Hello,

I buy equipment for the regional schools service. From next autumn we run an indoor flying course in sports halls, with pupils from age twelve. We are tendering for a small ducted quadcopter with a live camera, flown through goggles: 65 mm class, measured diagonally between motors. We expect to take 5,000 a year.

It will hit walls, nets and shins, and fall 3 m onto hall floors. Nothing that meets it from the side may touch a blade. It must stow in a tray pocket 95 x 95 mm and 55 mm deep, its flexible battery lead aside, and weigh no more than 40 g ready to fly. Pupils need thrust of at least twice the weight and two and a half minutes of hovering per charge.

We already own the cells, chargers and goggles. The cells are single lithium-polymer sticks, 3.8 V nominal and 4.35 V full, 260 mAh, 7 g, 6 mm thick or a little more, and never over 11.7 x 6.5 mm in section. They have PH 2.0 two-pin plugs. Pupils must change them without tools. The goggles receive analogue 5.8 GHz video, where 25 mW is the legal limit. Control is on 2.4 GHz and must hold across a 40 m hall.

Our technicians have no soldering irons in schools, so motors, propellers and the camera unit must be exchangeable without one. They load settings from a laptop by USB.

The tender is decided mainly on price. We aim at 45 euros each, without cell. You mould plastics and assemble small electronics; I understand your press fills no wall thinner than 0.6 mm, and that final assembly is by hand at two benches.

Kind regards,
Equipment purchasing, regional schools service

# The design

**What has to lift, and what has to survive**

At the 40 g limit each rotor carries 10 g in hover and must reach 20 g for twice the weight. Flight loads on plastic are therefore tiny. The hard case is the fall: 40 g from 3 m is 0.040 x 9.81 x 3 = 1.2 J, arriving at 7.7 m/s on any corner. So I want a structure that bends and comes back, with the outer parts hitting first.

**How large a rotor fits a 65 mm diagonal**

Motors stand at ±23 mm in x and y, which gives 65 mm diagonally and 46 mm between neighbours. The tray would allow duct lips 46 mm across, just touching, and propellers of about 40 mm. But the centre is only 32.5 mm from each motor, so opposite lips would leave 2 x (32.5 - 23) = 19 mm for the electronics. Lifting the board and its plugs above the lips adds about 9 mm and takes the height to 58 mm, over the pocket's depth.

I take 31 mm propellers in ducts 36.4 mm over the lip. A 27.6 mm square board now fits if it is turned 45 degrees: its sides face the ducts and pass the lips with 32.5 - 18.2 - 13.8 = 0.5 mm. Unturned, its corners would run into the ducts. Its holes are on the common 26 mm square, so damping grommets can be bought.

**Motors chosen by price**

Brushless motors would last longer, but four of them need 24 power transistors in three-phase bridges. Four brushed motors need one low-side transistor and one diode each. At 45 euros that settles it. Such a transistor can't reverse a motor, and each motor's brushes are set to trail one way, so I buy clockwise and anticlockwise motors as two part numbers; two of each cancel the reaction torques, and like hands stand diagonally opposite, so pitching and rolling need not upset that.

The motor is a 7 x 16 mm coreless type, 2.9 g, with 19,000 rpm per volt, or 0.5 mN m per ampere. My estimate for a 35 g craft is 8.8 g per rotor at 25,500 rpm and 0.85 A, which is 0.43 mN m against 0.7 rated. At 40 g it rises to about 0.49. Full throttle, at 2 A and 40,500 rpm, gives about 22 g and needs 1.0 mN m: the motor's peak, so it is for bursts only. There is no reducer; the propeller presses onto the 0.8 mm shaft. The motor's two bronze bushes carry little more than 0.22 N of thrust and some unbalance.

**Thin blades from our press**

Our press fills 0.6 mm in nylon, but only 0.9 mm in ABS and 1 mm in polycarbonate. Blades want to be thin, so they are PA6, with sections 0.65 mm high at the tip and 0.9 mm near the hub. Thinner would fly better; the press decides. At a momentary 45,000 rpm a blade of about 0.054 g, centred 9 mm out, pulls with 11 N on about 4 mm² at the hub, or under 3 MPa. The tip runs nearly 0.7 mm from the duct wall.

**One moulding for everything that is hit**

A cut plate with separate ducts would mean many joints at the benches. At 5,000 a year one moulded frame pays for its tool. I choose PP because it bends without cracking and is light: 4.2 g. Polycarbonate would weigh 5.6 g in the same shape, and our press would need 1 mm walls to fill it.

The duct wall is 0.7 mm, with a curled lip to stiffen it. Three spokes of 1.2 x 1.6 mm hold each motor. Thrust bends them to (0.22 / 3) x 11.7 / 0.51 = 1.7 MPa, so falls govern them, not flight. In a flat 3 m fall the motors and propellers land on their own feet, but the other 27 g or so bring each motor's spokes 0.2 J. Held at both ends, they yield at about 6 x 0.51 x 30 / 11.7 = 8 N and would need 25 mm to absorb it, with the cell's cradle only 6 mm up. They would bend for good, so the frame needs stops under the ducts, nearly as low as the feet. Each motor is pressed into two 6.9 mm seats until its end cap meets a stirrup, which is also the craft's foot. A short silicone band closes round stirrup, can and leads.

The mould opens along z without slides. That asks for drafted walls, open sides on the stirrups, and a cell cradle whose roof is only two end bars and a centre rail. The upper mould half reaches through the roof to shape the tongues below; the lower half reaches the rail through the gap between them.

**A cell changed by a twelve-year-old**

A latch would add a moving part and something to break. Instead the cradle's side walls are springs. The slot is 11.8 x 6.6 mm, and the tongues stand 0.8 mm into a 6 mm cell, pressing with an estimated 7 N. With friction of 0.25 on two faces it slips at 3.5 N. There is no end stop, so a hard nose-first crash can throw the 7 g cell out. A lithium cell mustn't fly loose among pupils: a soft strap, hooked by hand, must hold it in. After a 3 m fall the cell brings 0.007 x 9.81 x 3 = 0.21 J, which 3.5 N of friction takes up only over 60 mm of sliding. The strap must catch that at either end, and its reach and hooks depend on the cells' length, which we still need from the buyer.

The USB socket faces down behind the cradle and is reached with the cell out. Two runners lead the cell past it. The left one stops 1.7 mm short of the rear link, so the soldered battery lead, with 1.4 mm wires, can be slipped round its end. That is fiddly at the bench, and makes the board slow to replace.

**Camera in a soft hood**

A rigid hood would need its own camera bracket and screws. In TPU the hood is the mount: a 9.2 mm collar stretches 9 % over the 10 mm lens and closes on the 9.5 mm holder behind. Fins seat the holder, grip the boards' edges and pinch the aerial's sleeve. The camera looks up 20 degrees, so the view stays near level when the craft leans into forward flight. The lens sits about 29 mm behind the front of the ducts, which meet a flat wall first. Walls are about 0.9 mm, moulded over a core with one slide for the collar.

The board rides on four silicone grommets, squeezed 0.3 mm, to keep rotor vibration from the gyro. Three M1.4 screws hold the hood at the front and sides. The fourth post lies under the open tail and holds only the board, with a 5 mm washer head that covers the grommet.

**Wires and bench order**

Motor leads follow the inner spokes to small plugs under the board. Five video wires end in a plug on the transmitter, with a loop long enough to lift the hood and unplug it. The receiver aerial is 31 mm of wire, a quarter wave at 2.4 GHz.

Motors go in first, then bands, board, board screw and motor plugs. The camera unit is pushed into the hood and plugged in, the hood is screwed down, and the propellers come last, with each motor supported from below. That is four screws in all. For service, motors and camera unit unplug and propellers pull off.

**Check against the request**

- 65 mm class: met, 65 mm between motors.
- Pocket: met, 82.4 x 82.4 x 49.1 mm without the lead.
- 40 g ready to fly: to be weighed. The dry figure is 26 g, and my tally by piece comes nearer 28 g; with the cell and a 0.2 g fuse that is 33 to 35 g, before grilles, ribs, strap and the stops under the ducts.
- Twice the weight in thrust: 4 x 22 / 35 = 2.5, or 2.2 at 40 g, where grille and ribs may take no more than 2 g of a rotor's 22; to be tested with them on. That is with 3.8 V at the motors. At 3.3 V, just before the landing, a rotor gives about 18 g: 4 x 18 / 40 = 1.8, missed, so a stronger motor must be found.
- Hover time: 0.8 x 0.26 Ah / 4 A = 3.1 minutes, or 2.8 at 40 g and about 4.5 A, less what grilles and ribs cost; to be tested in the same trim.
- No blade touched from the side: met for walls and shins, which meet the ducts first. Missed for a net or cord that slides over a lip: the tips turn below it, but near the hub the blades stand up to 0.9 mm above it. Above and below, the rotors are open to fingers. Each duct needs a removable grille above and closer ribs below, to keep out fingers and cords; they cost thrust, and together with the cell's strap and the stops under the ducts must fit in the 4.8 g left to 40. A spacing that stops a pupil's fingertip, and bars too stiff to be pressed onto the blades, still have to be found within the 2 g of thrust that a rotor can spare.
- 3 m falls: missed for the cell, which friction alone can't hold, and for the spokes in a flat landing; the rest to be tested.
- Cells: met for voltage and the plug's fit, and changed without tools. Met for section too, but with only 0.1 mm to spare on the largest cell, between side walls that can spring outward.
- Video: met for analogue 5.8 GHz. The limit counts radiated power with the aerial's gain, and a dipole's gain of 1.64 would make 41 mW of a 25 mW module. So the module gives 15 mW at most, and 15 x 1.64 = 24.6 mW: met by that sum, with radiated power and picture range to be tested. Control across 40 m: to be tested.
- Exchange without soldering: met for motors, propellers and the camera unit.
- Settings by USB: the socket is reached with the cell out; whether a wide plug body clears the runners, 9 mm apart, is to be tested.
- Press limit: met for the walls; edges that taper out, such as the blades' trailing edges, are thinner than 0.6 mm.
- 5,000 a year at two benches: not shown; each bench must build 2,500, so the assembly of one craft has to be timed.
- 45 euros: not costed; parts, moulds and bench time must be priced before we offer. Brushed motors, four transistors, the one-piece frame and bought grommets serve it.

The plugs carry more than their lasting rating during a flight, up to 8.5 A at the battery's. A PH contact is rated at 2 A, and hover alone takes 4 A: missed. The buyer's cells fix that plug, so we must ask whether they can get a stronger one. The heat of all the plugs over a whole flight must be measured.

Pulling the plug isolates everything, but nobody can pull it in the air, and a chafed lead or a failed board would short the cell. So a 10 A fuse sits in the plus wire beside the plug. It carries the 8.5 A; that it opens on the current which so small a cell can drive through a short is to be tested. It is soldered in, so a craft with a blown fuse comes back to our bench.

A low-voltage warning alone would leave the cell to a pupil's judgement. The firmware we load therefore lands the craft: once the cell has stayed below 3.3 V for two seconds, it lowers the throttle steadily until the craft is down, and keeps the motors off until the plug is pulled. That this leaves the fifth of the charge which the hover sum keeps back is to be tested.

To the buyer: the model that follows still lacks the grilles, ribs, cell strap and stops under the ducts. All of them hold up its release, and so do the thrust on a low cell, the battery plug's rating, the measurement of the plugs' heat and the tests of the fuse on a short and of the firmware's landing, which is no part of the model.

design.py (build123d, millimetres) builds the pieces and their assembly, and ends with product, the parts list, where each made piece names the folder of its shop programs. Its other words: bodies: what moves as one, the first standing still; joins: how the copies of a body hold; joints: a tree, each at 0 in the pose drawn; cables: drawn only; order: each copy with the way it comes from, and how far; show: about six seconds of the product at work; yearly: how many are made in a year; spec: the ratings, loads, sizes and flows of such a product; drives: what moves each axis; tools: tool points with their payload; balances: it walks, flies, swims or balances; tolerances: datums, sizes and fits that matter, by piece. Part 1 of 2:

FILE: design.py
"""65 mm ducted FPV quadcopter with four brushed coreless motors. The nose points to -x, the left side to -y."""
import functools
from math import acos, atan2, comb, copysign, cos, degrees, exp, hypot, radians, sin, sqrt, tan

from build123d import *


# ---- Layout
MOTOR_XY = 23
ROTORS = {  # name: place, way toward the centre, hand (1: anticlockwise from above), angle of the first blade
    "front left": ((-MOTOR_XY, -MOTOR_XY), 45, 1, 77),
    "rear left": ((MOTOR_XY, -MOTOR_XY), 135, -1, 42),
    "rear right": ((MOTOR_XY, MOTOR_XY), 225, 1, 59),
    "front right": ((-MOTOR_XY, MOTOR_XY), 315, -1, 40),
}
ARM = MOTOR_XY * sqrt(2)
HOLE_PITCH = 26  # whoop board pattern, 26 x 26, turned 45 degrees
POST_R = HOLE_PITCH / sqrt(2)

# ---- Frame
WALL = 0.7
DRAFT, HOLDER_DRAFT, SHUT_DRAFT = 1, 0.7, 3.5  # the last where the mould's halves shut on each other
DUCT_BORE_R, DUCT_Z0, DUCT_Z1, LIP_R, FLARE = 16.1, 17.5, 24.5, 18.2, 1.7
WEB_CENTRE, WEB_LIP_R, WEB_R, WEB_Z0, WEB_Z1, WEB_ANGLE = 35.5, 8.1, 9.6, 20.5, 24.4, 122
APRON_W, APRON_Z0 = 12, 15.4
SADDLE_Z, SADDLE_W0, SADDLE_W1 = 22.8, 2.4, 5
SEAT_D, SEAT_L, HOLDER_R, HOLDER_Z0, HOLDER_Z1 = 6.9, 2.8, 4.45, 14.9, 19.2  # two seats grip a 7 mm can
STIRRUP_W0, STIRRUP_W1, SOLE_W, SOLE_R, HEEL_Z = 3.9, 5.4, 3.2, 3.1, 1.9
MOTOR_Z, STEP_Z, STEP_R, LEAD_NOTCH_W = 1.8, 2.6, 2.3, 2.4
RIB, SPOKE_W, SPOKE_Z1, SPOKES = 0.8, 1.2, 19.1, 3
PAD_D, PAD_Z0, PAD_Z1, POST_D, POST_Z0, POST_Z1, PILOT_D = 5, 18.5, 19.3, 2.9, 16, 22.5, 1.2
LINK_GAP, LINK_END = 5.7, 7.4
CELL_W, CELL_H, CELL_Z1 = 11.8, 6.6, 14.3  # slot for 1S stick cells up to 11.7 x 6.5, its roof 1.1 under the USB socket
CRADLE_L, CRADLE_Z1, CHEEK_T, CHEEK_FLARE = 17, 18.1, 1, 0.7
TONGUE_L, TONGUE_CREST, TONGUE_GAP, TONGUE_RISE, TONGUE_DROP = 10, 2, 3.4, 1.6, 0.5  # they stand 0.8 into a 6 mm cell, and press it with about 7 N
BAR_W, BAR_H, BAR_LAND, MOUTH_H, RAIL_W = 2.6, 1.3, 0.9, 0.9, 1.2
GUARD_Y, GUARD_RAMP_X = 4.85, 14.2
GUARD_GAP, GUARD_NOSE_Z = 1.7, 16.6  # the left guard ends short of the link, so that the battery's wires slip round it
TIE_T, TIE_PROUD = 1.2, 0.3
CELL_Z0 = CELL_Z1 - CELL_H
BAR_X = CRADLE_L / 2 - BAR_W

# ---- Motor, 7 x 16 coreless; z from the end cap's boss
CAN_D, CAN_WALL, CAN_Z0, CAN_Z1 = 7, 0.25, 1.3, 17.3
SHAFT_D, SHAFT_Z0, SHAFT_Z1 = 0.8, 0.6, 22.4
CAP_BOSS_D, CAP_FACE_Z, CAP_Z1, CAP_ROOM_D, CAP_FLOOR_Z = 4.2, 1.1, 3.4, 5.2, 1.6
SLEEVE_D, SLEEVE_Z0, BUSH_D, BUSH_L = 2.1, 5.2, 1.5, 1.6
MAGNET_D, MAGNET_Z0, MAGNET_Z1 = 5.2, 5.4, 16
CUP_D, CUP_BORE, CUP_Z0, CUP_Z1, DISC_T = 6.2, 5.5, 3.8, 16.3, 0.9
COMMUTATOR_D, COMMUTATOR_Z0, BRUSH_T, BRUSH_Z0, BRUSH_H = 1.4, 1.9, 0.1, 2.2, 0.8

# ---- Band
BAND_Z0, BAND_L, BAND_WALL, BAND_R, BAND_LEAD_ROOM, BAND_GRIP = 6.2, 8.7, 0.5, 4.3, 0.6, 0.15

# ---- Propeller; z from the hub's lower face
PROP_D, PROP_Z, BLADES = 31, 20, 4
HUB_D, HUB_H, HUB_CROWN, HUB_EDGE_R, HUB_DRAFT, ROOT_R = 7, 7.3, 0.5, 1.2, 0.6, 0.4
HUB_ROOM_D, HUB_ROOM_H, BOSS_D = 5.2, 6.1, 2.5
PROP_BORE, PROP_FLATS = 0.9, 0.71  # three flats crush on the 0.8 shaft, into the room between them
PROP_BORE_H = MOTOR_Z + SHAFT_Z1 - PROP_Z
AEROFOIL = [(0.02, 0.55), (0.08, 0.88), (0.25, 1), (0.5, 1), (0.75, 0.95), (0.9, 0.8), (1, 0.32)]  # share of the chord, share of the section's height
BLADE = [  # radius, leading edge (across, height), trailing edge (across, height), camber, height of the section; the melt needs 0.6 between the edges
    (2.2, 1.7, 5.2, -1.5, 1.0, 0.3, 1.2),
    (4.5, 2.9, 5.2, -2.7, 1.1, 0.4, 0.9),
    (7.3, 3.3, 4.9, -3.3, 1.4, 0.5, 0.75),
    (10.2, 3.2, 4.4, -3.3, 1.8, 0.4, 0.68),
    (13.0, 2.7, 3.9, -3.2, 2.1, 0.3, 0.65),
    (16.2, 1.8, 3.2, -2.7, 2.2, 0.2, 0.65),
]

# ---- Controller; u and v along its edges, the rear ear at (+, -)
BOARD_W, BOARD_T, BOARD_Z, EAR_R, BOARD_HOLE = 27.6, 0.8, 20.5, 3, 3.6
SOCKET_OUT, SOCKET_ALONG = 11.5, 3.9
SOCKETS = {  # rotor: u, v, angle
    "front left": (-SOCKET_OUT, -SOCKET_ALONG, 90), "rear left": (-SOCKET_ALONG, -SOCKET_OUT, 180),
    "rear right": (SOCKET_OUT, SOCKET_ALONG, 270), "front right": (SOCKET_ALONG, SOCKET_OUT, 0),
}
SOCKET_L, SOCKET_W, SOCKET_H, SOCKET_PITCH, SOCKET_PIN_Y, SOCKET_TAIL, SOCKET_HOLE = 4.25, 3.2, 4.2, 1.25, -0.45, 2.3, 0.5  # PicoBlade 53047
PLUG_L, PLUG_W, PLUG_Z0, PLUG_Z1, PLUG_GRIP = 3.25, 2.2, 1.2, 5.3, 0.03  # PicoBlade 51021, with its friction lock
BATTERY_PADS, BATTERY_HOLE = {"plus": (1.5, -12), "minus": (3.8, -12)}, 1
VIDEO_PADS_AT, VIDEO_HOLE, AERIAL_PAD = (10.4, -1.3), 0.65, (-10.6, 1.6)
VIDEO_PADS = {net: (VIDEO_PADS_AT[0], VIDEO_PADS_AT[1] + (1.5 - k) * 1.27) for k, net in enumerate(("+5V", "GND", "CAM_VIDEO", "VTX_VIDEO"))}
VIDEO_PADS["VTX_CONTROL"] = (VIDEO_PADS_AT[0] + 1.3, VIDEO_PADS_AT[1])
USB_AT, USB_SLOTS = (8.5, -8.5), ((-2.8, -1.075, 1.2), (2.8, -1.075, 1.2), (0, 1.075, 1.6))  # micro-B, Molex 105133, mouth downward
GROMMET_D, GROMMET_BORE, GROMMET_SQUEEZE = 5, 2.6, 0.3  # free sizes
GROMMET_H = POST_Z1 - PAD_Z1 + GROMMET_SQUEEZE

# ---- Screw, M1.4 x 6 with a wide head
SCREW_D, SCREW_L, SCREW_PITCH, HEAD_D, HEAD_H = 1.4, 6, 0.45, 3.6, 1.1
WASHER_HEAD_D, WASHER_HEAD_T = 5, 0.3  # no canopy ear lies on the rear grommet, so its screw has a flange that covers it and the board's hole

# ---- Canopy; z as fitted
CANOPY_WALL, CANOPY_ROOF = 0.9, 1
HOOD = [  # height, then (x, half width) of the front corner, the shoulder, the tail's root and the tail's end
    (22.0, (-11.3, 10.1), (3.2, 13.2), (17.8, 3.8), (33.2, 2.7)),
    (27.0, (-10.0, 10.1), (3.2, 12.6), (17.0, 3.8), (28.8, 2.8)),
    (31.5, (-8.8, 9.9), (3.3, 12.0), (15.2, 3.9), (24.8, 2.9)),
    (36.0, (-7.6, 9.8), (3.6, 11.4), (12.6, 4.6), (20.4, 3.1)),
    (40.5, (-6.3, 9.7), (4.1, 10.8), (10.4, 5.7), (16.2, 3.6)),
    (44.0, (-5.2, 9.6), (4.5, 10.3), (9.1, 6.5), (12.7, 4.1)),
    (46.3, (-4.2, 9.1), (4.6, 9.6), (8.1, 6.7), (10.3, 4.2)),
    (47.8, (-2.8, 8.3), (4.2, 8.6), (6.8, 6.4), (8.1, 3.9)),
    (48.7, (-1.4, 7.3), (3.6, 7.5), (5.5, 5.7), (6.2, 3.4)),
    (49.1, (-0.2, 6.4), (3.0, 6.5), (4.3, 5.0), (4.7, 2.9)),
]
HOOD_BLENDS = (2.6, 1.5, 1.6, 2)
COVE_REACH, COVE_SHARE, COVE_H = 4, 0.55, 0.8  # the hood flares into the skirt, over a share of the room that the ducts leave
SKIRT_R, EAR_TIP_R, NOSE_X, NOSE_CORNER_R, SKIRT_EDGE_R = 18.5, 2.8, -21.4, 1.6, 0.6
SKIRT_PEAK, SKIRT_PEAK_X, SKIRT_SLOPE = 30, -3, 14
ARCH_X, ARCH_Z0, ARCH_Z1, ARCH_R, TAIL_X = 15.3, 29.8, 31.3, 3, 24.4
SCREW_SEAT_Z, SCREW_SEAT_D, SCREW_HOLE, SCREW_BOSS_D = 24.9, 4.2, 1.6, 5.8  # seats under the heads
CANOPY_POSTS = ("left", "front", "right")
COLLAR_D, COLLAR_BORE, COLLAR_IN, COLLAR_OUT = 11.2, 9.2, 1.6, 0.8  # it stretches over the lens and closes on the holder behind it
SOFT_GRIP, FIN_T, FIN_DRAFT = 0.2, 0.8, 0.6  # the soft collar and the fins inside the hood are drawn so far into what they hold
SEAT_FIN_Y, SEAT_FIN_L, BOARD_FIN_X, BOARD_FIN_Z, ANTENNA_FIN_XS = 5.3, 8.5, 0.3, 26.5, (17.5, 20.5)

# ---- Camera and video transmitter; z along the line of sight, from the canopy's face
CAMERA_AT, CAMERA_TILT = (-7.4, 0, 35.3), 20
LENS_D, LENS_L, LENS_EDGE, LENS_THREAD, LENS_THREAD_L, GLASS_D = 10, 2.8, 0.6, 7, 4.8, 6.4  # M7 x 0.35 lens
LENS_Z = COLLAR_OUT - SOFT_GRIP
HOLDER_D, HOLDER_BASE, HOLDER_TOP, SENSOR_Z = 9.5, 11.2, 0.2, -6
VIDEO_W, VIDEO_H, VIDEO_T, VIDEO_GAP, HEADER_PITCH, HEADER_Y = 14, 13, 0.8, 2.4, 1.27, -5.6
STAY_X, STAY_Y, PIN_D = 5.7, 5.2, 0.4  # two more pins join the boards at their upper corners
VTX_Z = SENSOR_Z - VIDEO_T - VIDEO_GAP
SH_Y, SH_PITCH, SH_SOCKET, SH_PLUG, SH_MATED = -4.3, 1, (7, 2.9, 4.25), (6, 1.9, 5), 6.3  # JST SH, 5 pins, on the transmitter's back
ANTENNA_TIP, ANTENNA_SLOPE, SLEEVE_OD, SLEEVE_L, COAX_D, COAX_BEND, COAX_PAD_Y = (28, 24.1), 45, 2.8, 20, 1.1, 3.4, 4

PH_PITCH, PH_BODY, PH_SHROUD, PH_WALL = 2, (6.4, 4.4, 3), (6.3, 6.1, 4.6), 0.55
PH_AT, PH_YAW, PH_DIP, PH_ROLL = (50.9, -14.7), -58, 22, -25
FUSE_AT, FUSE_D, FUSE_L = (33, -9.3, 10.8), 3, 11  # in the plus wire; it lies along x

CAMERA = Plane(CAMERA_AT, x_dir=(0, -1, 0), z_dir=(-cos(radians(CAMERA_TILT)), 0, sin(radians(CAMERA_TILT)))).location
SH = CAMERA * Pos(0, SH_Y, VTX_Z - VIDEO_T) * Rot(180, 0, 0)
BOARD = Location((0, 0, BOARD_Z), 45)
PODS = {name: Location((*at, 0), inward) for name, (at, inward, _, _) in ROTORS.items()}
POSTS = {"rear": (POST_R, 0), "left": (0, -POST_R), "front": (-POST_R, 0), "right": (0, POST_R)}


def lean(height, angle=DRAFT):
    """How far a drafted wall moves sideways over a height."""
    return height * tan(radians(angle))


def turned(points):
    """A solid of revolution about Z through (radius, height) points."""
    with BuildPart() as body:
        with BuildSketch(Plane.XZ):
            Polygon(*points, align=None)
        revolve(axis=Axis.Z)
    return body.part


@functools.cache
def duct_room(depth):
    """What lies inside a duct, out to a depth within its bell-mouthed wall."""
    throat_z = DUCT_Z1 - FLARE
    throat_r = DUCT_BORE_R + lean(throat_z - DUCT_Z0)
    with BuildPart() as room:
        with BuildSketch(Plane.XZ):
            with BuildLine():
                Polyline((throat_r + FLARE, DUCT_Z1 - depth), (throat_r + FLARE, DUCT_Z1 + 1), (0, DUCT_Z1 + 1), (0, DUCT_Z0), (DUCT_BORE_R + depth, DUCT_Z0), (throat_r + depth, throat_z))
                RadiusArc((throat_r + depth, throat_z), (throat_r + FLARE, DUCT_Z1 - depth), FLARE - depth)
            make_face()
        revolve(axis=Axis.Z)
    return room.part


def duct():
    """One ring, with its curled lip."""
    throat_z = DUCT_Z1 - FLARE
    throat_r = DUCT_BORE_R + lean(throat_z - DUCT_Z0)
    curl_r = throat_r + FLARE
    with BuildPart() as ring:
        with BuildSketch(Plane.XZ):
            with BuildLine():
                Polyline((throat_r, throat_z), (DUCT_BORE_R, DUCT_Z0), (DUCT_BORE_R + WALL, DUCT_Z0), (throat_r + WALL, throat_z))
                RadiusArc((throat_r + WALL, throat_z), (curl_r, DUCT_Z1 - WALL), FLARE - WALL)
                ThreePointArc((curl_r, DUCT_Z1 - WALL), (LIP_R, DUCT_Z1 - WALL / 2), (curl_r, DUCT_Z1))
                RadiusArc((throat_r, throat_z), (curl_r, DUCT_Z1), FLARE)
            make_face()
        revolve(axis=Axis.Z)
    return ring.part


def holder_windows():
    """What is open on both sides of a stirrup, and the way for the leads toward +x."""
    with BuildPart() as windows:
        with BuildSketch(Plane.XZ):
            Polygon((SOLE_W / 2, 0), (2 * HOLDER_R, 0), (2 * HOLDER_R, HOLDER_Z0), (STIRRUP_W1 / 2, HOLDER_Z0), (STIRRUP_W0 / 2, HEEL_Z / 2), align=None)
            mirror(about=Plane.YZ)
        extrude(amount=2 * HOLDER_R, both=True)
        with BuildSketch(Plane.YZ.offset(STIRRUP_W1 / 2)):
            with Locations((0, HOLDER_Z0)):
                Trapezoid(LEAD_NOTCH_W, DUCT_Z0 - HOLDER_Z0, 90 - SHUT_DRAFT, align=(Align.CENTER, Align.MIN))
        extrude(amount=HOLDER_R)
    return windows.part


def holder():
    """A motor's tube, which runs down into a stirrup under the end cap. The frame's centre lies toward +x."""
    heel_r, heel_z, seat_r = HOLDER_R - lean(HOLDER_Z1 - HEEL_Z, HOLDER_DRAFT), STEP_Z + SEAT_L, SEAT_D / 2
    with BuildPart() as relief:  # the can is gripped at the stirrup's heel and in the tube; between the two seats the inside has draft
        add(turned([(0, heel_z), (seat_r, heel_z), (seat_r + 0.08, heel_z + 0.5), (seat_r + 0.08 + lean(HOLDER_Z1 - heel_z, HOLDER_DRAFT), HOLDER_Z1), (0, HOLDER_Z1)]))
        Box(STIRRUP_W1, 2 * SEAT_D, 2 * HOLDER_Z1, mode=Mode.INTERSECT)
    with BuildPart() as tube:
        with BuildSketch(Plane.XZ):
            with BuildLine():
                Polyline((SOLE_R, 0), (0, 0), (0, MOTOR_Z), (STEP_R, MOTOR_Z), (STEP_R + 0.2, STEP_Z), (seat_r, STEP_Z), (seat_r, HOLDER_Z0 + SEAT_L),
                         (seat_r + 0.3, HOLDER_Z1), (HOLDER_R, HOLDER_Z1), (heel_r, HEEL_Z))
                RadiusArc((heel_r, HEEL_Z), (SOLE_R, 0), 2.6)
            make_face()
        revolve(axis=Axis.Z)
        add(relief.part, mode=Mode.SUBTRACT)
        add(holder_windows(), mode=Mode.SUBTRACT)
    return tube.part


def rib():
    """A wall in the XZ plane that thickens upward with the draft, and faster above the pads, where the mould's halves shut in line with it. Struts and links are cut from it."""
    foot, waist = RIB / 2 - lean(DUCT_Z0 - CELL_Z1), RIB / 2 + lean(PAD_Z1 - DUCT_Z0)
    head = waist + lean(DUCT_Z1 + 1 - PAD_Z1, SHUT_DRAFT)
    with BuildPart() as wall:
        with BuildSketch(Plane.YZ):
            Polygon((-foot, CELL_Z1), (foot, CELL_Z1), (waist, PAD_Z1), (head, DUCT_Z1 + 1), (-head, DUCT_Z1 + 1), (-waist, PAD_Z1), align=None)
        extrude(amount=ARM, both=True)
    return wall.part


def pod():
    """Duct, spokes, holder and the strut to the cradle, which lies toward +x."""
    mid_wall, rail = DUCT_BORE_R + WALL / 2, ARM - (CELL_W + CHEEK_T + 2 * CHEEK_FLARE) / sqrt(2)
    with BuildPart() as body:
        with BuildSketch(Plane.XZ):  # the strut rises to the lip, so that nothing is caught under it in the mould
            Polygon((mid_wall - 1, DUCT_Z0), (LIP_R, DUCT_Z0), (rail - 0.1, CELL_Z1 + BAR_H), (rail - 0.1, CRADLE_Z1), (LIP_R + 1, SPOKE_Z1), (LIP_R + 0.05, SPOKE_Z1 + 0.8),
                    (LIP_R - 0.05, DUCT_Z1 - WALL / 2), (mid_wall - 1, DUCT_Z1 - WALL / 2), align=None)
        extrude(amount=RIB, both=True)
        add(rib(), mode=Mode.INTERSECT)
        add(duct_room(WALL / 2), mode=Mode.SUBTRACT)
        add(duct())
        with BuildSketch(Plane.XY.offset(DUCT_Z0)):
            with PolarLocations(HOLDER_R - 0.4, SPOKES):
                Rectangle(mid_wall - HOLDER_R + 0.4, SPOKE_W, align=(Align.MIN, Align.CENTER))
        extrude(amount=SPOKE_Z1 - DUCT_Z0)
        add(holder())
    return body.part


def web(bottom):
    """The hollow sweep from duct to duct, with a lip like theirs; on the +x side."""
    curl, slope = WEB_R - WEB_LIP_R - 0.4, lean(WEB_Z1 - bottom)
    with BuildPart() as sweep_:
        with BuildSketch(Plane((WEB_CENTRE, 0, 0), x_dir=Vector(-1, 0, 0).rotate(Axis.Z, -WEB_ANGLE / 2), z_dir=Vector(0, 1, 0).rotate(Axis.Z, -WEB_ANGLE / 2))) as section:
            Polygon((WEB_LIP_R, WEB_Z1), (WEB_LIP_R, WEB_Z1 - WALL), (WEB_R, WEB_Z1 - WALL), (WEB_R + slope, bottom), (WEB_R + WALL + slope, bottom), (WEB_R + WALL, WEB_Z1), align=None)
            fillet(section.vertices().sort_by_distance((WEB_R, WEB_Z1 - WALL, 0))[0], curl - 0.3)
            fillet(section.vertices().sort_by_distance((WEB_R + WALL, WEB_Z1, 0))[0], curl)
        revolve(axis=Axis((WEB_CENTRE, 0, 0), (0, 0, 1)), revolution_arc=WEB_ANGLE)
    return sweep_.part


def rear_web():
    """It reaches down toward the cell, and has a saddle for the antenna."""
    with BuildPart() as body:
        add(web(APRON_Z0))
        with BuildSketch(Plane.YZ):
            Polygon((APRON_W / 2, APRON_Z0 - 1), (APRON_W, APRON_Z0 - 1), (APRON_W, DUCT_Z0), (APRON_W / 2, DUCT_Z0), align=None)
            mirror(about=Plane.YZ)
            Polygon((-SADDLE_W0 / 2, SADDLE_Z), (SADDLE_W0 / 2, SADDLE_Z), (SADDLE_W1 / 2, DUCT_Z1), (-SADDLE_W1 / 2, DUCT_Z1), align=None)
        extrude(amount=WEB_CENTRE, mode=Mode.SUBTRACT)
    return body.part


def link():
    """The bar between two ducts, deepest under the board post that it carries; on the +x side."""
    with BuildPart() as bar:
        with BuildSketch(Plane.YZ.offset(POST_R)):
            Polygon((0, POST_Z0), (POST_D / 2 + 0.3, POST_Z0), (LINK_GAP, DUCT_Z0), (LINK_END, DUCT_Z0), (LINK_END, DUCT_Z1 - WALL / 2), (LINK_GAP, DUCT_Z1 - WALL / 2), (LINK_GAP - 0.3, PAD_Z1 + 0.8), (LINK_GAP - 1.1, PAD_Z1), (0, PAD_Z1), align=None)
            mirror(about=Plane.YZ)
        extrude(amount=RIB, both=True)
        with Locations((POST_R, 0, 0)):
            add(rib(), rotation=(0, 0, 90), mode=Mode.INTERSECT)
            add(turned([(0, POST_Z0), (POST_D / 2 - lean(PAD_Z0 - POST_Z0), POST_Z0), (POST_D / 2, PAD_Z0), (PAD_D / 2, PAD_Z0), (PAD_D / 2, PAD_Z1), (POST_D / 2, PAD_Z1), (POST_D / 2 - lean(POST_Z1 - PAD_Z1, HOLDER_DRAFT), POST_Z1 - 0.3), (POST_D / 2 - 0.25, POST_Z1), (0, POST_Z1)]))
            add(turned([(0, POST_Z0), (PILOT_D / 2 - lean(POST_Z1 - POST_Z0, HOLDER_DRAFT), POST_Z0), (PILOT_D / 2, POST_Z1 - 0.3), (SCREW_D / 2, POST_Z1), (0, POST_Z1)]), mode=Mode.SUBTRACT)
    return bar.part


def cheek_line(x, depth):
    """Tip, root and top of a cheek with its tongue, at a depth under the faces that meet the cell. Both fall away from the crest, as a lead-in."""
    past = max(abs(x) - TONGUE_CREST / 2, 0)
    run_out = past / ((TONGUE_L - TONGUE_CREST) / 2)
    side = CELL_W / 2 + CHEEK_FLARE * past / ((CRADLE_L - TONGUE_CREST) / 2) + depth
    root_z, tip_z = CELL_Z0 - TONGUE_DROP * run_out - depth, CELL_Z0 + TONGUE_RISE - (TONGUE_RISE + TONGUE_DROP) * run_out - depth
    return [(TONGUE_GAP / 2 + lean(depth, SHUT_DRAFT), tip_z), (side + lean(root_z - CELL_Z0), root_z), (side + lean(CRADLE_Z1 - CELL_Z0), CRADLE_Z1)]


CHEEK_STATIONS = (-CRADLE_L / 2, -TONGUE_CREST / 2, TONGUE_CREST / 2, CRADLE_L / 2)


def cheek():
    """A side wall of the cradle, on the +y side. It is the spring that presses its tongue up against the cell."""
    with BuildPart() as wall:
        for x in CHEEK_STATIONS:
            inside, outside = cheek_line(x, 0), cheek_line(x, CHEEK_T)
            with BuildSketch(Plane.YZ.offset(x)) as section:
                Polygon(*outside, *reversed(inside), align=None)
                for corner, radius in ((outside[1], 0.4 + CHEEK_T), (inside[1], 0.4), (inside[0], 0.4)):
                    fillet(section.vertices().sort_by_distance((*corner, 0))[0], radius)
        loft(ruled=True)
        with BuildSketch(Plane.XZ):
            Polygon((TONGUE_L / 2 - lean(CELL_Z0, SHUT_DRAFT), 0), (CRADLE_L / 2, 0), (CRADLE_L / 2, CELL_Z1 + MOUTH_H), (BAR_X + BAR_LAND, CELL_Z1), (BAR_X - 0.3, CELL_Z1), (TONGUE_L / 2, CELL_Z0), align=None)
            mirror(about=Plane.YZ)
        extrude(amount=CELL_W, both=True, mode=Mode.SUBTRACT)
    return wall.part


def guard(y, end, nose_z):
    """A runner from the cradle toward the rear link: it leads the cell in under the USB socket, and the left one fences off the battery lead."""
    with BuildPart() as runner:
        with BuildSketch(Plane.XZ.offset(-y)):
            Polygon((BAR_X + BAR_LAND, CELL_Z1), (GUARD_RAMP_X, CELL_Z1), (end, nose_z), (end, CRADLE_Z1), (BAR_X + BAR_LAND, CRADLE_Z1), align=None)
        extrude(amount=RIB, both=True)
        with Locations((0, y)):
            add(rib(), mode=Mode.INTERSECT)
    return runner.part


def guard_tie():
    """A short wall on the rear bar, from the left guard to the cheek: it holds that guard, whose other end is free."""
    with BuildPart() as tie:
        with BuildSketch(Plane.XY.offset(CELL_Z1 + MOUTH_H)), Locations((CRADLE_L / 2 + TIE_PROUD, -GUARD_Y)):
            Rectangle(TIE_T, (CELL_W + CHEEK_T) / 2 + CHEEK_FLARE - GUARD_Y, align=Align.MAX)
        extrude(amount=CRADLE_Z1 - CELL_Z1 - MOUTH_H)
    return tie.part


def cradle():
    """Two springy cheeks under a roof of two bars, which flare into mouths, and a rail that leads the cell from one to the other."""
    with BuildPart() as body:
        add(cheek())
        mirror(about=Plane.XZ)
        add(guard(GUARD_Y, POST_R, DUCT_Z0 - 0.2))
        add(guard(-GUARD_Y, POST_R - RIB / 2 - GUARD_GAP, GUARD_NOSE_Z))
        add(guard_tie())
        with BuildSketch(Plane.XZ):
            Polygon((BAR_X, CELL_Z1 + 0.3), (BAR_X + 0.4, CELL_Z1), (BAR_X + BAR_LAND, CELL_Z1), (CRADLE_L / 2, CELL_Z1 + MOUTH_H), (CRADLE_L / 2, CELL_Z1 + BAR_H), (BAR_X, CELL_Z1 + BAR_H), align=None)
            mirror(about=Plane.YZ)
        extrude(amount=(CELL_W + CHEEK_T) / 2 + CHEEK_FLARE, both=True)
        with BuildSketch(Plane.XY.offset(CELL_Z1)):
            Rectangle(2 * (BAR_X + BAR_LAND), RAIL_W)
        extrude(amount=BAR_H)
    return body.part


@functools.cache
def make_frame():
    with BuildPart() as frame:
        add(rear_web())
        with PolarLocations(0, 3, 90, 270):
            add(web(WEB_Z0))
        with PolarLocations(0, 4):
            add(link())
        with Locations(*PODS.values()):
            add(duct_room(WALL / 2), mode=Mode.SUBTRACT)
            add(pod())
        add(cradle())
    return frame.part


def camber_line(row, share):
    """The middle of a blade's section, at a share of its chord from the leading edge."""
    _, lead_y, lead_z, trail_y, trail_z, camber, _ = row
    return Vector(lead_y + (trail_y - lead_y) * share, lead_z + (trail_z - lead_z) * share + 4 * camber * share * (1 - share))


def blade_section(row):
    """A cambered aerofoil, square to the blade's radius: round at the leading edge, and run out at the trailing edge."""
    stations = [(share, -thick) for share, thick in reversed(AEROFOIL)] + [(0, 0)] + AEROFOIL
    points = [camber_line(row, share) + Vector(0, thick * row[-1] / 2) for share, thick in stations]
    steps = [copysign(sqrt(share), thick) for share, thick in stations]
    with BuildSketch(Plane.YZ.offset(row[0])) as section:
        with BuildLine():
            add(Edge.make_spline(points, parameters=steps))
            Line(points[0], points[-1])
        make_face()
    return section.sketch


@functools.cache
def make_propeller_ccw():
    top_r = HUB_D / 2 - lean(HUB_H, HUB_DRAFT)
    with BuildPart() as blade:
        loft([blade_section(row) for row in BLADE])
        Cylinder(PROP_D / 2, 4 * HUB_H, mode=Mode.INTERSECT)
    with BuildPart() as propeller:
        with BuildSketch(Plane.XZ) as hub:
            with BuildLine():
                Polyline((0, HUB_H), (0, 0), (HUB_D / 2, 0), (top_r, HUB_H - HUB_CROWN))
                TangentArc((0, HUB_H), (top_r, HUB_H - HUB_CROWN), tangent=(1, 0))
            make_face()
            fillet(hub.vertices().sort_by_distance((top_r, HUB_H - HUB_CROWN, 0))[0], HUB_EDGE_R)
        revolve(axis=Axis.Z)
        with PolarLocations(0, BLADES):
            add(blade.part)
        slope = lean(HUB_ROOM_H, 1)  # the hub is cored from below, round a boss for the shaft
        add(turned([(BOSS_D / 2 - slope, 0), (HUB_ROOM_D / 2 + slope, 0), (HUB_ROOM_D / 2, HUB_ROOM_H - 0.3), (HUB_ROOM_D / 2 - 0.3, HUB_ROOM_H), (BOSS_D / 2, HUB_ROOM_H)]), mode=Mode.SUBTRACT)
        with BuildSketch():
            Circle(PROP_BORE / 2)
            RegularPolygon(PROP_FLATS / 2, 3, major_radius=False, mode=Mode.INTERSECT)
        extrude(amount=PROP_BORE_H, mode=Mode.SUBTRACT)
        add(turned([(0, 0), (PROP_BORE / 2 + 0.2, 0), (PROP_FLATS / 2 - 0.05, 0.35), (0, 0.35)]), mode=Mode.SUBTRACT)
        fillet([edge for edge in propeller.edges().filter_by(GeomType.BSPLINE) if abs(hypot(edge.center().X, edge.center().Y) - HUB_D / 2) < 0.1], ROOT_R)
    return propeller.part


def make_propeller_cw():
    with BuildPart() as propeller:
        mirror(make_propeller_ccw(), about=Plane.XZ)
    return propeller.part


def halved(rows):
    """Rows with one more between each two, on a smooth curve: a loft then keeps to them."""
    ends = [[2 * a - b for a, b in zip(rows[0], rows[1])], *rows, [2 * a - b for a, b in zip(rows[-1], rows[-2])]]
    return sorted(rows + [[(9 * (b + c) - a - d) / 16 for a, b, c, d in zip(*ends[k:k + 4])] for k in range(len(rows) - 1)])


def skirt_top(x, y):
    return SKIRT_PEAK - lean(hypot(x - SKIRT_PEAK_X, y), SKIRT_SLOPE)


def cove(point, z):
    """A point of the hood's outline, moved outward as it nears the skirt."""
    room = hypot(abs(point.X) - MOTOR_XY, abs(point.Y) - MOTOR_XY) - SKIRT_R
    reach = min(COVE_REACH, COVE_SHARE * max(room - SKIRT_EDGE_R, 0)) * (point.X < ARCH_X)
    return point + point.normalized() * reach / (1 + exp((z - skirt_top(point.X, point.Y)) / COVE_H + 0.5))


def hood_section(row, inset, drop):
    """The hood's outline at one height: a curve round each corner, from the middle of one side to that of the next."""
    z, *sizes = row
    half = [(x + way * inset, w - inset) for x, w, way in zip(sizes[::2], sizes[1::2], (1, -0.4, -0.5, -1.3))]
    corners = [Vector(x, -w) for x, w in half] + [Vector(x, w) for x, w in reversed(half)]
    points = []
    for k, (corner, blend) in enumerate(zip(corners, HOOD_BLENDS + HOOD_BLENDS[::-1])):
        before, after = corners[k - 1] - corner, corners[(k + 1) % len(corners)] - corner
        near = [corner + side.normalized() * min(blend - inset, 0.3 * side.length) for side in (before, after)]
        poles = (corner + before / 2, near[0], corner, near[1], corner + after / 2)
        points += [sum((pole * (comb(4, i) * t ** i * (1 - t) ** (4 - i)) for i, pole in enumerate(poles)), Vector()) for t in (0, 0.25, 0.5, 0.75)]
    return Plane.XY.offset(z - drop) * Face(Wire([Edge.make_spline([cove(point, z + inset / 2) for point in points], periodic=True, parameters=list(range(len(points) + 1)))]))


def hood(inset=0):
    """The hood's outside or, with an inset, the room in it."""
    rows = halved(halved([[z, *(size for corner in half for size in corner)] for z, *half in HOOD]))
    low, top = HOOD[0][0], HOOD[-1][0]
    with BuildPart() as body:
        loft([hood_section(row, inset, inset * CANOPY_ROOF / CANOPY_WALL * (row[0] - low) / (top - low)) for row in rows])
    return body.part


def skirt(inset=0):
    """The low flange that follows the ducts out to the nose and the two ears or, with an inset, the room under it."""
    duct_r, ear_r, ear, rear_duct = SKIRT_R + inset, EAR_TIP_R - inset, Vector(0, POST_R), Vector(MOTOR_XY, MOTOR_XY)
    base, peak, end = POST_Z1 - inset / 2, SKIRT_PEAK - inset, ARCH_X + 1
    span = rear_duct - ear
    normal = Vector(1, 0).rotate(Axis.Z, degrees(atan2(span.Y, span.X) + acos((duct_r + ear_r) / span.length)))
    tip, root = ear + normal * ear_r, rear_duct - normal * duct_r
    tail, nose = [Vector(x, MOTOR_XY - sqrt(duct_r ** 2 - (MOTOR_XY - abs(x)) ** 2)) for x in (end, NOSE_X + inset)]
    with BuildPart() as flange:
        with BuildSketch(Plane.XY.offset(base)) as plan:
            with BuildLine():
                Line((end, 0), tail)
                RadiusArc(tail, root, duct_r)
                Line(root, tip)
                ThreePointArc(tip, ear + Vector(0, ear_r), (-tip.X, tip.Y))
                Line((-tip.X, tip.Y), (-root.X, root.Y))
                RadiusArc((-root.X, root.Y), nose, duct_r)
                Line(nose, (nose.X, 0))
                mirror(about=Plane.XZ)
            make_face()
            fillet(plan.vertices().sort_by_distance(nose)[0], NOSE_CORNER_R - inset)
            fillet(plan.vertices().sort_by_distance((nose.X, -nose.Y, 0))[0], NOSE_CORNER_R - inset)
        extrude(amount=peak - base, dir=(0, 0, 1), taper=DRAFT)
        reach = (peak - base) / tan(radians(SKIRT_SLOPE))
        with Locations((SKIRT_PEAK_X, 0, 0)):
            add(turned([(0, base - 1), (reach, base - 1), (reach, base), (0, peak)]), mode=Mode.INTERSECT)
        if not inset:
            fillet([edge for edge in flange.edges() if all(base + 1 < corner.Z < peak - 1 for corner in edge.vertices()) and edge.center().X < ARCH_X], SKIRT_EDGE_R)
    return flange.part


def fin(z, length):
    """An upright fin with a bevelled nose at the origin and a lead-in at its lower end. It runs toward +x, and grows upward with the draft."""
    with BuildPart() as body:
        with BuildSketch(Plane.XY.offset(z)) as foot:
            Rectangle(length, FIN_T, align=(Align.MIN, Align.CENTER))
            chamfer(foot.vertices().group_by(Axis.X)[0], 0.25)
        extrude(amount=HOOD[-1][0] - z, taper=-FIN_DRAFT)
        with BuildSketch(Plane.XZ):
            Polygon((-1, z), (1, z), (-1, z + 3), align=None)
        extrude(amount=FIN_T, both=True, mode=Mode.SUBTRACT)
    return body.part


def arch():
    """What is open under the tail."""
    reach = 2 * ARCH_X + 5
    with BuildPart() as opening:
        with BuildSketch(Plane.XZ) as side:
            Polygon((ARCH_X - lean(ARCH_Z0 - POST_Z1 + 1, SHUT_DRAFT), POST_Z1 - 1), (reach, POST_Z1 - 1), (reach, 2 * ARCH_Z1 - ARCH_Z0), (ARCH_X, ARCH_Z0), align=None)
            fillet(side.vertices().sort_by_distance((ARCH_X, ARCH_Z0, 0))[0], ARCH_R)
        extrude(amount=2 * POST_R, both=True)
    return opening.part


@functools.cache
def canopy_outside():
    with BuildPart() as body:
        add(hood())
        split(bisect_by=Plane.XY.offset(POST_Z1))
        add(skirt())
        with Locations((TAIL_X, 0, POST_Z1)):
            Box(ARCH_X, ARCH_X, ARCH_X, align=(Align.MIN, Align.CENTER, Align.MIN), mode=Mode.SUBTRACT)
        add(arch(), mode=Mode.SUBTRACT)
        with Locations(CAMERA):
            add(turned([(0, -0.6), (COLLAR_D / 2 + lean(COLLAR_OUT + 0.6, 2), -0.6), (COLLAR_D / 2, COLLAR_OUT), (0, COLLAR_OUT)]))
        with Locations(*[POSTS[side] for side in CANOPY_POSTS]):
            add(turned([(0, POST_Z1), (SCREW_HOLE / 2, POST_Z1), (SCREW_HOLE / 2, SCREW_SEAT_Z), (SCREW_SEAT_D / 2, SCREW_SEAT_Z), (SCREW_SEAT_D / 2 + lean(SKIRT_PEAK - SCREW_SEAT_Z), SKIRT_PEAK), (0, SKIRT_PEAK)]), mode=Mode.SUBTRACT)
    return body.part


@functools.cache
def canopy_room():
    """The hollow of hood and skirt, less the screws' bosses and the fins that seat the lens holder and grip the boards' edges and the antenna."""
    low, high = [(CAMERA * Pos(0, y, -COLLAR_IN)).position for y in (-SEAT_FIN_L, HOLDER_BASE / 2)]
    top = HOOD[-1][0]
    with BuildPart() as seat:
        with BuildSketch(Plane.XZ):
            Polygon((-ARCH_X, low.Z + 1), (low.X, low.Z), (high.X, high.Z), (high.X + lean(top - high.Z), top), (-ARCH_X, top), align=None)
        extrude(amount=FIN_T, both=True)
        with BuildSketch(Plane.YZ):
            with Locations((0, POST_Z1)):
                Trapezoid(FIN_T + 2 * lean(top - POST_Z1, FIN_DRAFT), top - POST_Z1, 90 - FIN_DRAFT, rotation=180, align=(Align.CENTER, Align.MAX))
        extrude(amount=POST_R, both=True, mode=Mode.INTERSECT)
    with BuildPart() as room:
        add(hood(CANOPY_WALL))
        add(skirt(CANOPY_WALL))
        with Locations(*[POSTS[side] for side in CANOPY_POSTS]):
            add(turned([(0, POST_Z1 - 1), (SCREW_BOSS_D / 2 - lean(SKIRT_PEAK - POST_Z1), POST_Z1 - 1), (SCREW_BOSS_D / 2, SKIRT_PEAK), (0, SKIRT_PEAK)]), mode=Mode.SUBTRACT)
        with GridLocations(0, 2 * SEAT_FIN_Y, 1, 2):
            add(seat.part, mode=Mode.SUBTRACT)
        for x, width, z, length in ((BOARD_FIN_X, VIDEO_W, BOARD_FIN_Z, 8), *((x, SLEEVE_OD, ARCH_Z0 - 0.5, 4) for x in ANTENNA_FIN_XS)):
            with Locations((x, 0)), PolarLocations(width / 2 - SOFT_GRIP, 2, 90):
                add(fin(z, length), mode=Mode.SUBTRACT)
    return room.part


def collar_bore():
    depth = COLLAR_IN + COLLAR_OUT + 0.5
    return CAMERA * turned([(0, COLLAR_OUT - depth), (COLLAR_BORE / 2 - lean(depth, FIN_DRAFT), COLLAR_OUT - depth), (COLLAR_BORE / 2, COLLAR_OUT), (0, COLLAR_OUT)])


@functools.cache
def make_canopy():
    with BuildPart() as canopy:
        add(canopy_outside())
        add(canopy_room(), mode=Mode.SUBTRACT)
        add(collar_bore(), mode=Mode.SUBTRACT)
    return canopy.part


def make_band():
    """A length of tube, shaped as it sits and smaller by its grip on the stirrup, the can and, toward +x, the leads."""
    with BuildSketch() as inside:
        Circle(BAND_R - BAND_GRIP)
        with Locations((BAND_LEAD_ROOM / 2, 0)):
            Rectangle(CAN_D + BAND_LEAD_ROOM - 2 * BAND_GRIP, 4 * BAND_R, mode=Mode.INTERSECT)
        fillet(inside.vertices(), 2)
    with BuildPart() as band:
        with BuildSketch():
            offset(inside.sketch, BAND_WALL)
            add(inside.sketch, mode=Mode.SUBTRACT)
        extrude(amount=BAND_L)
    return band.part


def make_grommet():
    flange, bore, waist, rim = (GROMMET_H - BOARD_T) / 2, GROMMET_BORE / 2, BOARD_HOLE / 2, GROMMET_D / 2
    with BuildPart() as grommet:
        with BuildSketch(Plane.XZ) as section:
            Polygon((bore, 0), (rim, 0), (rim, flange), (waist, flange), (waist, flange + BOARD_T), (rim, flange + BOARD_T), (rim, GROMMET_H), (bore, GROMMET_H), align=None)
            ends = section.vertices().group_by(Axis.Y)[0] + section.vertices().group_by(Axis.Y)[-1]
            fillet([v for v in ends if v.X > waist], 0.5)
            chamfer([v for v in section.vertices() if v.X < bore + 0.01], 0.2)
        revolve(axis=Axis.Z)
    return grommet.part


def socket_place(name):
    """A motor socket under the controller, its mouth downward."""
    u, v, angle = SOCKETS[name]
    return Location((u, v, 0), angle) * Rot(180, 0, 0)


def board_outline():
    with BuildSketch() as outline:
        Rectangle(BOARD_W, BOARD_W)
        with GridLocations(HOLE_PITCH, HOLE_PITCH, 2, 2):
            Circle(EAR_R)
        fillet([v for v in outline.vertices() if abs(max(abs(v.X), abs(v.Y)) - BOARD_W / 2) < 0.01], 2)
    return outline.sketch


def make_controller():
    with BuildPart() as board:
        extrude(board_outline(), BOARD_T)
        with GridLocations(HOLE_PITCH, HOLE_PITCH, 2, 2):
            Hole(BOARD_HOLE / 2)
        with Locations(*[socket_place(name) * Pos(0, SOCKET_PIN_Y) for name in SOCKETS]), GridLocations(SOCKET_PITCH, 0, 2, 1):
            Hole(SOCKET_HOLE / 2)
        with Locations(*BATTERY_PADS.values()):
            Hole(BATTERY_HOLE / 2)
        with Locations(*VIDEO_PADS.values()):
            Hole(VIDEO_HOLE / 2)
        with Locations(AERIAL_PAD):
            Hole(SOCKET_HOLE / 2)
        with BuildSketch():
            for x, y, length in USB_SLOTS:
                with Locations(Location(USB_AT, 45) * Pos(x, y)):
                    SlotOverall(length, SOCKET_HOLE)
        extrude(amount=BOARD_T, mode=Mode.SUBTRACT)
    return board.part


ON = (Align.CENTER, Align.CENTER, Align.MIN)
UNDER = (Align.CENTER, Align.CENTER, Align.MAX)


def make_motor_socket():
    with BuildPart() as socket:
        Box(SOCKET_L, SOCKET_W, SOCKET_H, align=ON)
        with Locations((0, 0, PLUG_Z0)):
            Box(PLUG_L, PLUG_W, SOCKET_H, align=ON, mode=Mode.SUBTRACT)
            with Locations((0, PLUG_W / 2, 0)):  # keyway
                Box(1.2, 1.2, SOCKET_H, align=ON, mode=Mode.SUBTRACT)
        with Locations((0, SOCKET_PIN_Y)), GridLocations(SOCKET_PITCH, 0, 2, 1):
            Cylinder(SOCKET_HOLE / 2 - 0.05, SOCKET_TAIL, align=UNDER)
    return socket.part


def make_motor_plug():
    with BuildPart() as plug:
        with Locations((0, 0, PLUG_Z0)):
            Box(PLUG_L + PLUG_GRIP, PLUG_W + PLUG_GRIP, PLUG_Z1 - PLUG_Z0, align=ON)
            with Locations((0, PLUG_W / 2, 0)):  # key
                Box(1, 0.8, SOCKET_H - PLUG_Z0, align=ON)
        with Locations((0, 0, PLUG_Z1)):
            Box(SOCKET_L, PLUG_W, 0.7, align=UNDER)
    return plug.part


def make_motor_can():
    outer, inner = CAN_D / 2, CAN_D / 2 - CAN_WALL
    with BuildPart() as can:
        with BuildSketch(Plane.XZ) as section:
            Polygon((inner, CAN_Z0), (outer, CAN_Z0), (outer, CAN_Z1), (BUSH_D / 2, CAN_Z1), (BUSH_D / 2, SLEEVE_Z0), (SLEEVE_D / 2, SLEEVE_Z0),
                    (SLEEVE_D / 2, CAN_Z1 - 2 * CAN_WALL), (inner, CAN_Z1 - 2 * CAN_WALL), align=None)
            fillet(section.vertices().sort_by_distance((outer, CAN_Z1, 0))[0], 0.4)
        revolve(axis=Axis.Z)
        with Locations((0, 0, CAN_Z0)):  # crimp notches
            Box(2 * CAN_D, 0.6, 0.8, mode=Mode.SUBTRACT)
    return can.part


def make_motor_end_cap():
    rim = CAN_D / 2 - CAN_WALL
    with BuildPart() as cap:
        with BuildSketch(Plane.XZ):
            Polygon((0, 0), (CAP_BOSS_D / 2, 0), (CAP_BOSS_D / 2, CAP_FACE_Z), (rim, CAP_FACE_Z), (rim, CAP_Z1), (CAP_ROOM_D / 2, CAP_Z1), (CAP_ROOM_D / 2, CAP_FLOOR_Z),
                    (SHAFT_D, CAP_FLOOR_Z), (SHAFT_D, SHAFT_Z0), (0, SHAFT_Z0), align=None)
        revolve(axis=Axis.Z)
    return cap.part


def make_motor_brush(hand):
    """It trails on the commutator, so the two directions have mirrored brushes."""
    with BuildPart() as brush:
        with BuildSketch(Plane.XY.offset(BRUSH_Z0)):
            with Locations((-0.6, COMMUTATOR_D / 2)):
                Rectangle(CAP_ROOM_D, BRUSH_T, align=Align.MIN)
            Circle(CAP_ROOM_D / 2, mode=Mode.INTERSECT)
        extrude(amount=BRUSH_H)
        if hand < 0:
            mirror(about=Plane.XZ, mode=Mode.REPLACE)
    return brush.part


def tube(outer, bore, z0, z1):
    with BuildPart() as body:
        with BuildSketch(Plane.XY.offset(z0)):
            Circle(outer / 2)
            Circle(bore / 2, mode=Mode.SUBTRACT)
        extrude(amount=z1 - z0)
    return body.part


def make_motor_magnet():
    return tube(MAGNET_D, SLEEVE_D, MAGNET_Z0, MAGNET_Z1)


def make_motor_bush():
    return tube(BUSH_D, SHAFT_D + 0.04, 0, BUSH_L)


def make_motor_winding():
    return tube(CUP_D, CUP_BORE, CUP_Z0, CUP_Z1)


def make_motor_rotor():
    """Shaft, commutator and the disc that carries the winding."""
    r = SHAFT_D / 2
    return turned([(0, SHAFT_Z0), (r, SHAFT_Z0), (r, COMMUTATOR_Z0), (COMMUTATOR_D / 2, COMMUTATOR_Z0), (COMMUTATOR_D / 2, CUP_Z0), (CUP_BORE / 2, CUP_Z0), (CUP_BORE / 2, CUP_Z0 + DISC_T),
                   (BUSH_D / 2, CUP_Z0 + DISC_T), (BUSH_D / 2, SLEEVE_Z0 - 0.1), (r, SLEEVE_Z0 - 0.1), (r, SHAFT_Z1 - 0.1), (r - 0.1, SHAFT_Z1), (0, SHAFT_Z1)])


def make_screw():
    with BuildPart() as screw:
        with BuildSketch(Plane.XZ):
            with BuildLine():
                Polyline((0, HEAD_H), (0, -SCREW_L), (SCREW_D / 4, -SCREW_L), (SCREW_D / 2, 0.6 - SCREW_L), (SCREW_D / 2, 0), (HEAD_D / 2, 0), (HEAD_D / 2, 0.35))
                TangentArc((0, HEAD_H), (HEAD_D / 2, 0.35), tangent=(1, 0))
            make_face()
        revolve(axis=Axis.Z)
        for plane in (Plane.XZ, Plane.YZ):  # cross recess
            with BuildSketch(plane):
                Polygon((-0.3, 0.2), (0.3, 0.2), (0.9, HEAD_H), (-0.9, HEAD_H), align=None)
            extrude(amount=0.2, both=True, mode=Mode.SUBTRACT)
    return screw.part


def make_board_screw():
    with BuildPart() as screw:
        add(make_screw())
        add(tube(WASHER_HEAD_D, SCREW_D, 0, WASHER_HEAD_T))
    return screw.part


VIDEO_PINS = [((k - 1.5) * HEADER_PITCH, HEADER_Y) for k in range(4)] + [(side * STAY_X, STAY_Y) for side in (-1, 1)]


def make_camera():
    """Sensor board with its lens holder."""
    with BuildPart() as camera:
        with BuildSketch(Plane.XY.offset(SENSOR_Z)):
            RectangleRounded(VIDEO_W, VIDEO_H, 1)
            with Locations(*VIDEO_PINS):
                Circle(PIN_D / 2 + 0.05, mode=Mode.SUBTRACT)
        extrude(amount=-VIDEO_T)
        with BuildSketch(Plane.XY.offset(SENSOR_Z)):
            RectangleRounded(HOLDER_BASE, HOLDER_D + 0.5, 2)
        extrude(amount=-COLLAR_IN - SENSOR_Z)
        add(turned([(0, SENSOR_Z), (HOLDER_D / 2, SENSOR_Z), (HOLDER_D / 2, HOLDER_TOP - 0.3), (HOLDER_D / 2 - 0.3, HOLDER_TOP), (0, HOLDER_TOP)]))
        with Locations((0, 0, SENSOR_Z)):
            Cylinder(LENS_THREAD / 2, HOLDER_TOP - SENSOR_Z, align=ON, mode=Mode.SUBTRACT)
            Box(4.4, 4, 0.7, align=ON)  # image sensor
    return camera.part


def make_lens():
    front, back = LENS_Z + LENS_L, LENS_Z - LENS_THREAD_L
    return turned([(1.5, back), (LENS_THREAD / 2, back), (LENS_THREAD / 2, LENS_Z), (LENS_D / 2, LENS_Z), (LENS_D / 2, front - LENS_EDGE), (LENS_D / 2 - LENS_EDGE, front),
                   (GLASS_D / 2 + 0.5, front), (GLASS_D / 2, front - 0.5), (GLASS_D / 2, front - 1.5), (1.5, front - 1.5)])


def make_lens_glass():
    front = LENS_Z + LENS_L
    with BuildPart() as glass:
        with BuildSketch(Plane.XZ):
            with BuildLine():
                Polyline((0, front), (0, front - 1.5), (GLASS_D / 2, front - 1.5), (GLASS_D / 2, front - 0.7))
                TangentArc((0, front), (GLASS_D / 2, front - 0.7), tangent=(1, 0))
            make_face()
        revolve(axis=Axis.Z)
    return glass.part


def make_video_transmitter():
    with BuildPart() as unit:
        with BuildSketch(Plane.XY.offset(VTX_Z)):
            RectangleRounded(VIDEO_W, VIDEO_H, 1)
        extrude(amount=-VIDEO_T)
        with Locations((0, 0, VTX_Z)), Locations(*VIDEO_PINS):  # spacers and pins to the camera
            Box(HEADER_PITCH, HEADER_PITCH, VIDEO_GAP, align=ON)
            Cylinder(PIN_D / 2, VIDEO_GAP + VIDEO_T + 0.3, align=ON)
        with Locations((0, 1, VTX_Z)):  # shield over the modulator
            Box(9, 8, 1.4, align=ON)
        for x, y, w, h, t in ((-2.6, -0.5, 4, 4, 0.9), (3, -1, 3.2, 2.5, 0.7), (2.8, 2.2, 2, 2, 0.7)):  # channel controller, crystal, amplifier
            with Locations((x, y, VTX_Z - VIDEO_T)):
                Box(w, h, t, align=UNDER)
    return unit.part

def make_video_socket():
    with BuildPart() as socket:
        Box(*SH_SOCKET, align=ON)
        with Locations((0, 0, SH_MATED - SH_PLUG[2])):
            Box(*SH_PLUG, align=ON, mode=Mode.SUBTRACT)
            with Locations((0, SH_PLUG[1] / 2)), GridLocations(SH_PLUG[0] - 0.7, 0, 2, 1):  # keyways
                Box(0.7, 1.2, SH_PLUG[2], align=ON, mode=Mode.SUBTRACT)
    return socket.part


def make_video_plug():
    with BuildPart() as plug:
        with Locations((0, 0, SH_MATED)):
            Box(SH_PLUG[0] + PLUG_GRIP, SH_PLUG[1] + PLUG_GRIP, SH_PLUG[2], align=UNDER)
            Box(*SH_SOCKET[:2], 1, align=UNDER)  # grip
            with Locations((0, SH_PLUG[1] / 2)), GridLocations(SH_PLUG[0] - 0.7, 0, 2, 1):  # keys
                Box(0.5, 0.8, SH_PLUG[2], align=UNDER)
    return plug.part


def make_video_antenna():
    """Coaxial lead from the transmitter's back, bent over into a sleeved dipole; drawn as fitted."""
    pad = (CAMERA * Pos(0, COAX_PAD_Y, VTX_Z - VIDEO_T - COAX_D / 2)).position
    up = Vector(sin(radians(CAMERA_TILT)), 0, cos(radians(CAMERA_TILT)))
    tip, down = Vector(ANTENNA_TIP[0], 0, ANTENNA_TIP[1]), Vector(cos(radians(ANTENNA_SLOPE)), 0, -sin(radians(ANTENNA_SLOPE)))
    knee = Axis(pad, up).intersect(Axis(tip, down))
    with BuildPart() as antenna:
        with BuildLine() as path:
            FilletPolyline(pad, knee, tip - down * (SLEEVE_L - 1), radius=COAX_BEND)
        with BuildSketch(Plane(pad, z_dir=up)):
            Circle(COAX_D / 2)
        sweep(path=path.line)
        with Locations(Plane(tip, z_dir=-down).location):
            add(turned([(0, 0.4), (SLEEVE_OD / 2 - 0.6, 0.4), (SLEEVE_OD / 2 - 0.5, 0), (SLEEVE_OD / 2 - 0.2, 0), (SLEEVE_OD / 2, 0.3), (SLEEVE_OD / 2, SLEEVE_L - 1), (COAX_D / 2 + 0.2, SLEEVE_L), (0, SLEEVE_L)]))
    return antenna.part


@functools.cache
def make_battery_plug():
    along, length = (Align.MIN, Align.CENTER, Align.CENTER), PH_BODY[0] + PH_SHROUD[0]
    with BuildPart() as plug:
        Box(*PH_BODY, align=along)
        with Locations((PH_BODY[0], 0, 0)):
            Box(*PH_SHROUD, align=along)
        chamfer(plug.edges().filter_by(Axis.X), 0.3)
        with Locations((PH_BODY[0] + 1, 0, 0)):
            Box(PH_SHROUD[0], PH_SHROUD[1] - 2 * PH_WALL, PH_SHROUD[2] - 2 * PH_WALL, align=along, mode=Mode.SUBTRACT)
            with GridLocations(0, PH_PITCH, 1, 2):  # contacts
                Box(3.4, 0.5, 0.5, align=along)
        with Locations((length, 0.6, PH_SHROUD[2] / 2)):  # keyway
            Box(9, 0.9, 3 * PH_WALL, mode=Mode.SUBTRACT)
        with Locations((PH_BODY[0] - 2.2, 0, PH_BODY[2] / 2)), GridLocations(0, PH_PITCH, 1, 2):  # windows of the contacts' barbs
            Box(1.4, 0.9, 1.2, mode=Mode.SUBTRACT)
        with Locations((length - 3.6, 0, PH_SHROUD[2] / 2)), GridLocations(0, 4, 1, 2):  # windows of the catches
            Box(1.2, 0.8, 3 * PH_WALL, mode=Mode.SUBTRACT)
    return plug.part


def make_fuse():
    """The fuse and its two solder joints, in one shrink sleeve."""
    return turned([(0, 0), (1, 0), (1, 1.2), (FUSE_D / 2, 1.8), (FUSE_D / 2, FUSE_L - 1.8), (1, FUSE_L - 1.2), (1, FUSE_L), (0, FUSE_L)])


PH_TURN = Rot(0, 0, PH_YAW) * Rot(0, PH_DIP, 0) * Rot(PH_ROLL, 0, 0)
PH = Pos(*PH_AT, -(PH_TURN * make_battery_plug()).bounding_box().min.Z) * PH_TURN
MOTORS = {hand: [PODS[name] * Pos(0, 0, MOTOR_Z) for name in ROTORS if ROTORS[name][2] == hand] for hand in (1, -1)}
PROPELLERS = {hand: [Location((*at, PROP_Z), angle) for at, _, h, angle in ROTORS.values() if h == hand] for hand in (1, -1)}

if __name__ == "__main__":
    band, grommet, screw, socket, plug = make_band(), make_grommet(), make_screw(), make_motor_socket(), make_motor_plug()
    can, cap, magnet, bush = make_motor_can(), make_motor_end_cap(), make_motor_magnet(), make_motor_bush()
    brush_ccw, brush_cw = make_motor_brush(1), make_motor_brush(-1)
    rotor, winding, ccw, cw = make_motor_rotor(), make_motor_winding(), make_propeller_ccw(), make_propeller_cw()
    assembly = Compound(children=[
        Location() * make_frame(),  # Frame-1
        Location() * make_canopy(),  # Canopy-1
        *[place * ccw for place in PROPELLERS[1]],  # Propeller CCW
        *[place * cw for place in PROPELLERS[-1]],  # Propeller CW
        *[place * can for place in MOTORS[1]],  # Motor can CCW
        *[place * cap for place in MOTORS[1]],  # Motor end cap CCW
        *[place * Rot(0, 0, turn) * brush_ccw for place in MOTORS[1] for turn in (0, 180)],  # Motor brush CCW
        *[place * magnet for place in MOTORS[1]],  # Motor magnet CCW
        *[place * Pos(0, 0, z) * bush for place in MOTORS[1] for z in (SLEEVE_Z0, CAN_Z1 - BUSH_L)],  # Motor bush CCW
        *[place * rotor for place in MOTORS[1]],  # Motor rotor CCW
        *[place * winding for place in MOTORS[1]],  # Motor winding CCW
        *[place * can for place in MOTORS[-1]],  # Motor can CW
        *[place * cap for place in MOTORS[-1]],  # Motor end cap CW
        *[place * Rot(0, 0, turn) * brush_cw for place in MOTORS[-1] for turn in (0, 180)],  # Motor brush CW
        *[place * magnet for place in MOTORS[-1]],  # Motor magnet CW
        *[place * Pos(0, 0, z) * bush for place in MOTORS[-1] for z in (SLEEVE_Z0, CAN_Z1 - BUSH_L)],  # Motor bush CW
        *[place * rotor for place in MOTORS[-1]],  # Motor rotor CW
        *[place * winding for place in MOTORS[-1]],  # Motor winding CW
        *[place * Pos(0, 0, BAND_Z0) * band for place in PODS.values()],  # Motor band
        BOARD * make_controller(),  # Flight controller-1
        *[BOARD * socket_place(name) * socket for name in ROTORS],  # Motor socket
        *[BOARD * socket_place(name) * plug for name in ROTORS],  # Motor plug
        *[Pos(*at, PAD_Z1 - GROMMET_SQUEEZE / 2) * grommet for at in POSTS.values()],  # Grommet
        Pos(*POSTS["rear"], POST_Z1) * make_board_screw(),  # Board screw-1
        *[Pos(*POSTS[side], SCREW_SEAT_Z) * screw for side in CANOPY_POSTS],  # Screw
        CAMERA * make_camera(),  # Camera-1
        CAMERA * make_lens(),  # Lens-1
        CAMERA * make_lens_glass(),  # Lens glass-1
        CAMERA * make_video_transmitter(),  # Video transmitter-1
        SH * make_video_socket(),  # Video socket-1
        SH * make_video_plug(),  # Video plug-1
        Location() * make_video_antenna(),  # Video antenna-1
        PH * make_battery_plug(),  # Battery plug-1
        Pos(*FUSE_AT) * Rot(0, 90, 0) * make_fuse(),  # Fuse-1
    ])

MOTOR = {  # a low-side transistor cannot reverse a motor, so each direction is a part number of its own
    "CCW": "coreless brushed DC motor 7 x 16 CCW (white lead plus, black minus), 3.8 V 2 A, 19000 rpm per volt, 0.8 shaft",
    "CW": "coreless brushed DC motor 7 x 16 CW (red lead plus, blue minus), 3.8 V 2 A, 19000 rpm per volt, 0.8 shaft",
}
MOTOR_PARTS = {  # material, finish, grams
    "can": ("steel DC01", "nickel", 0.9), "end cap": ("PA6", "black plastic", 0.08), "brush": ("phosphor bronze", "brass", 0.002), "magnet": ("neodymium magnet", "nickel", 1.35),
    "bush": ("sintered bronze", "brass", 0.015), "rotor": ("stainless steel 420", "steel", 0.13), "winding": ("copper", "copper", 0.4),
}
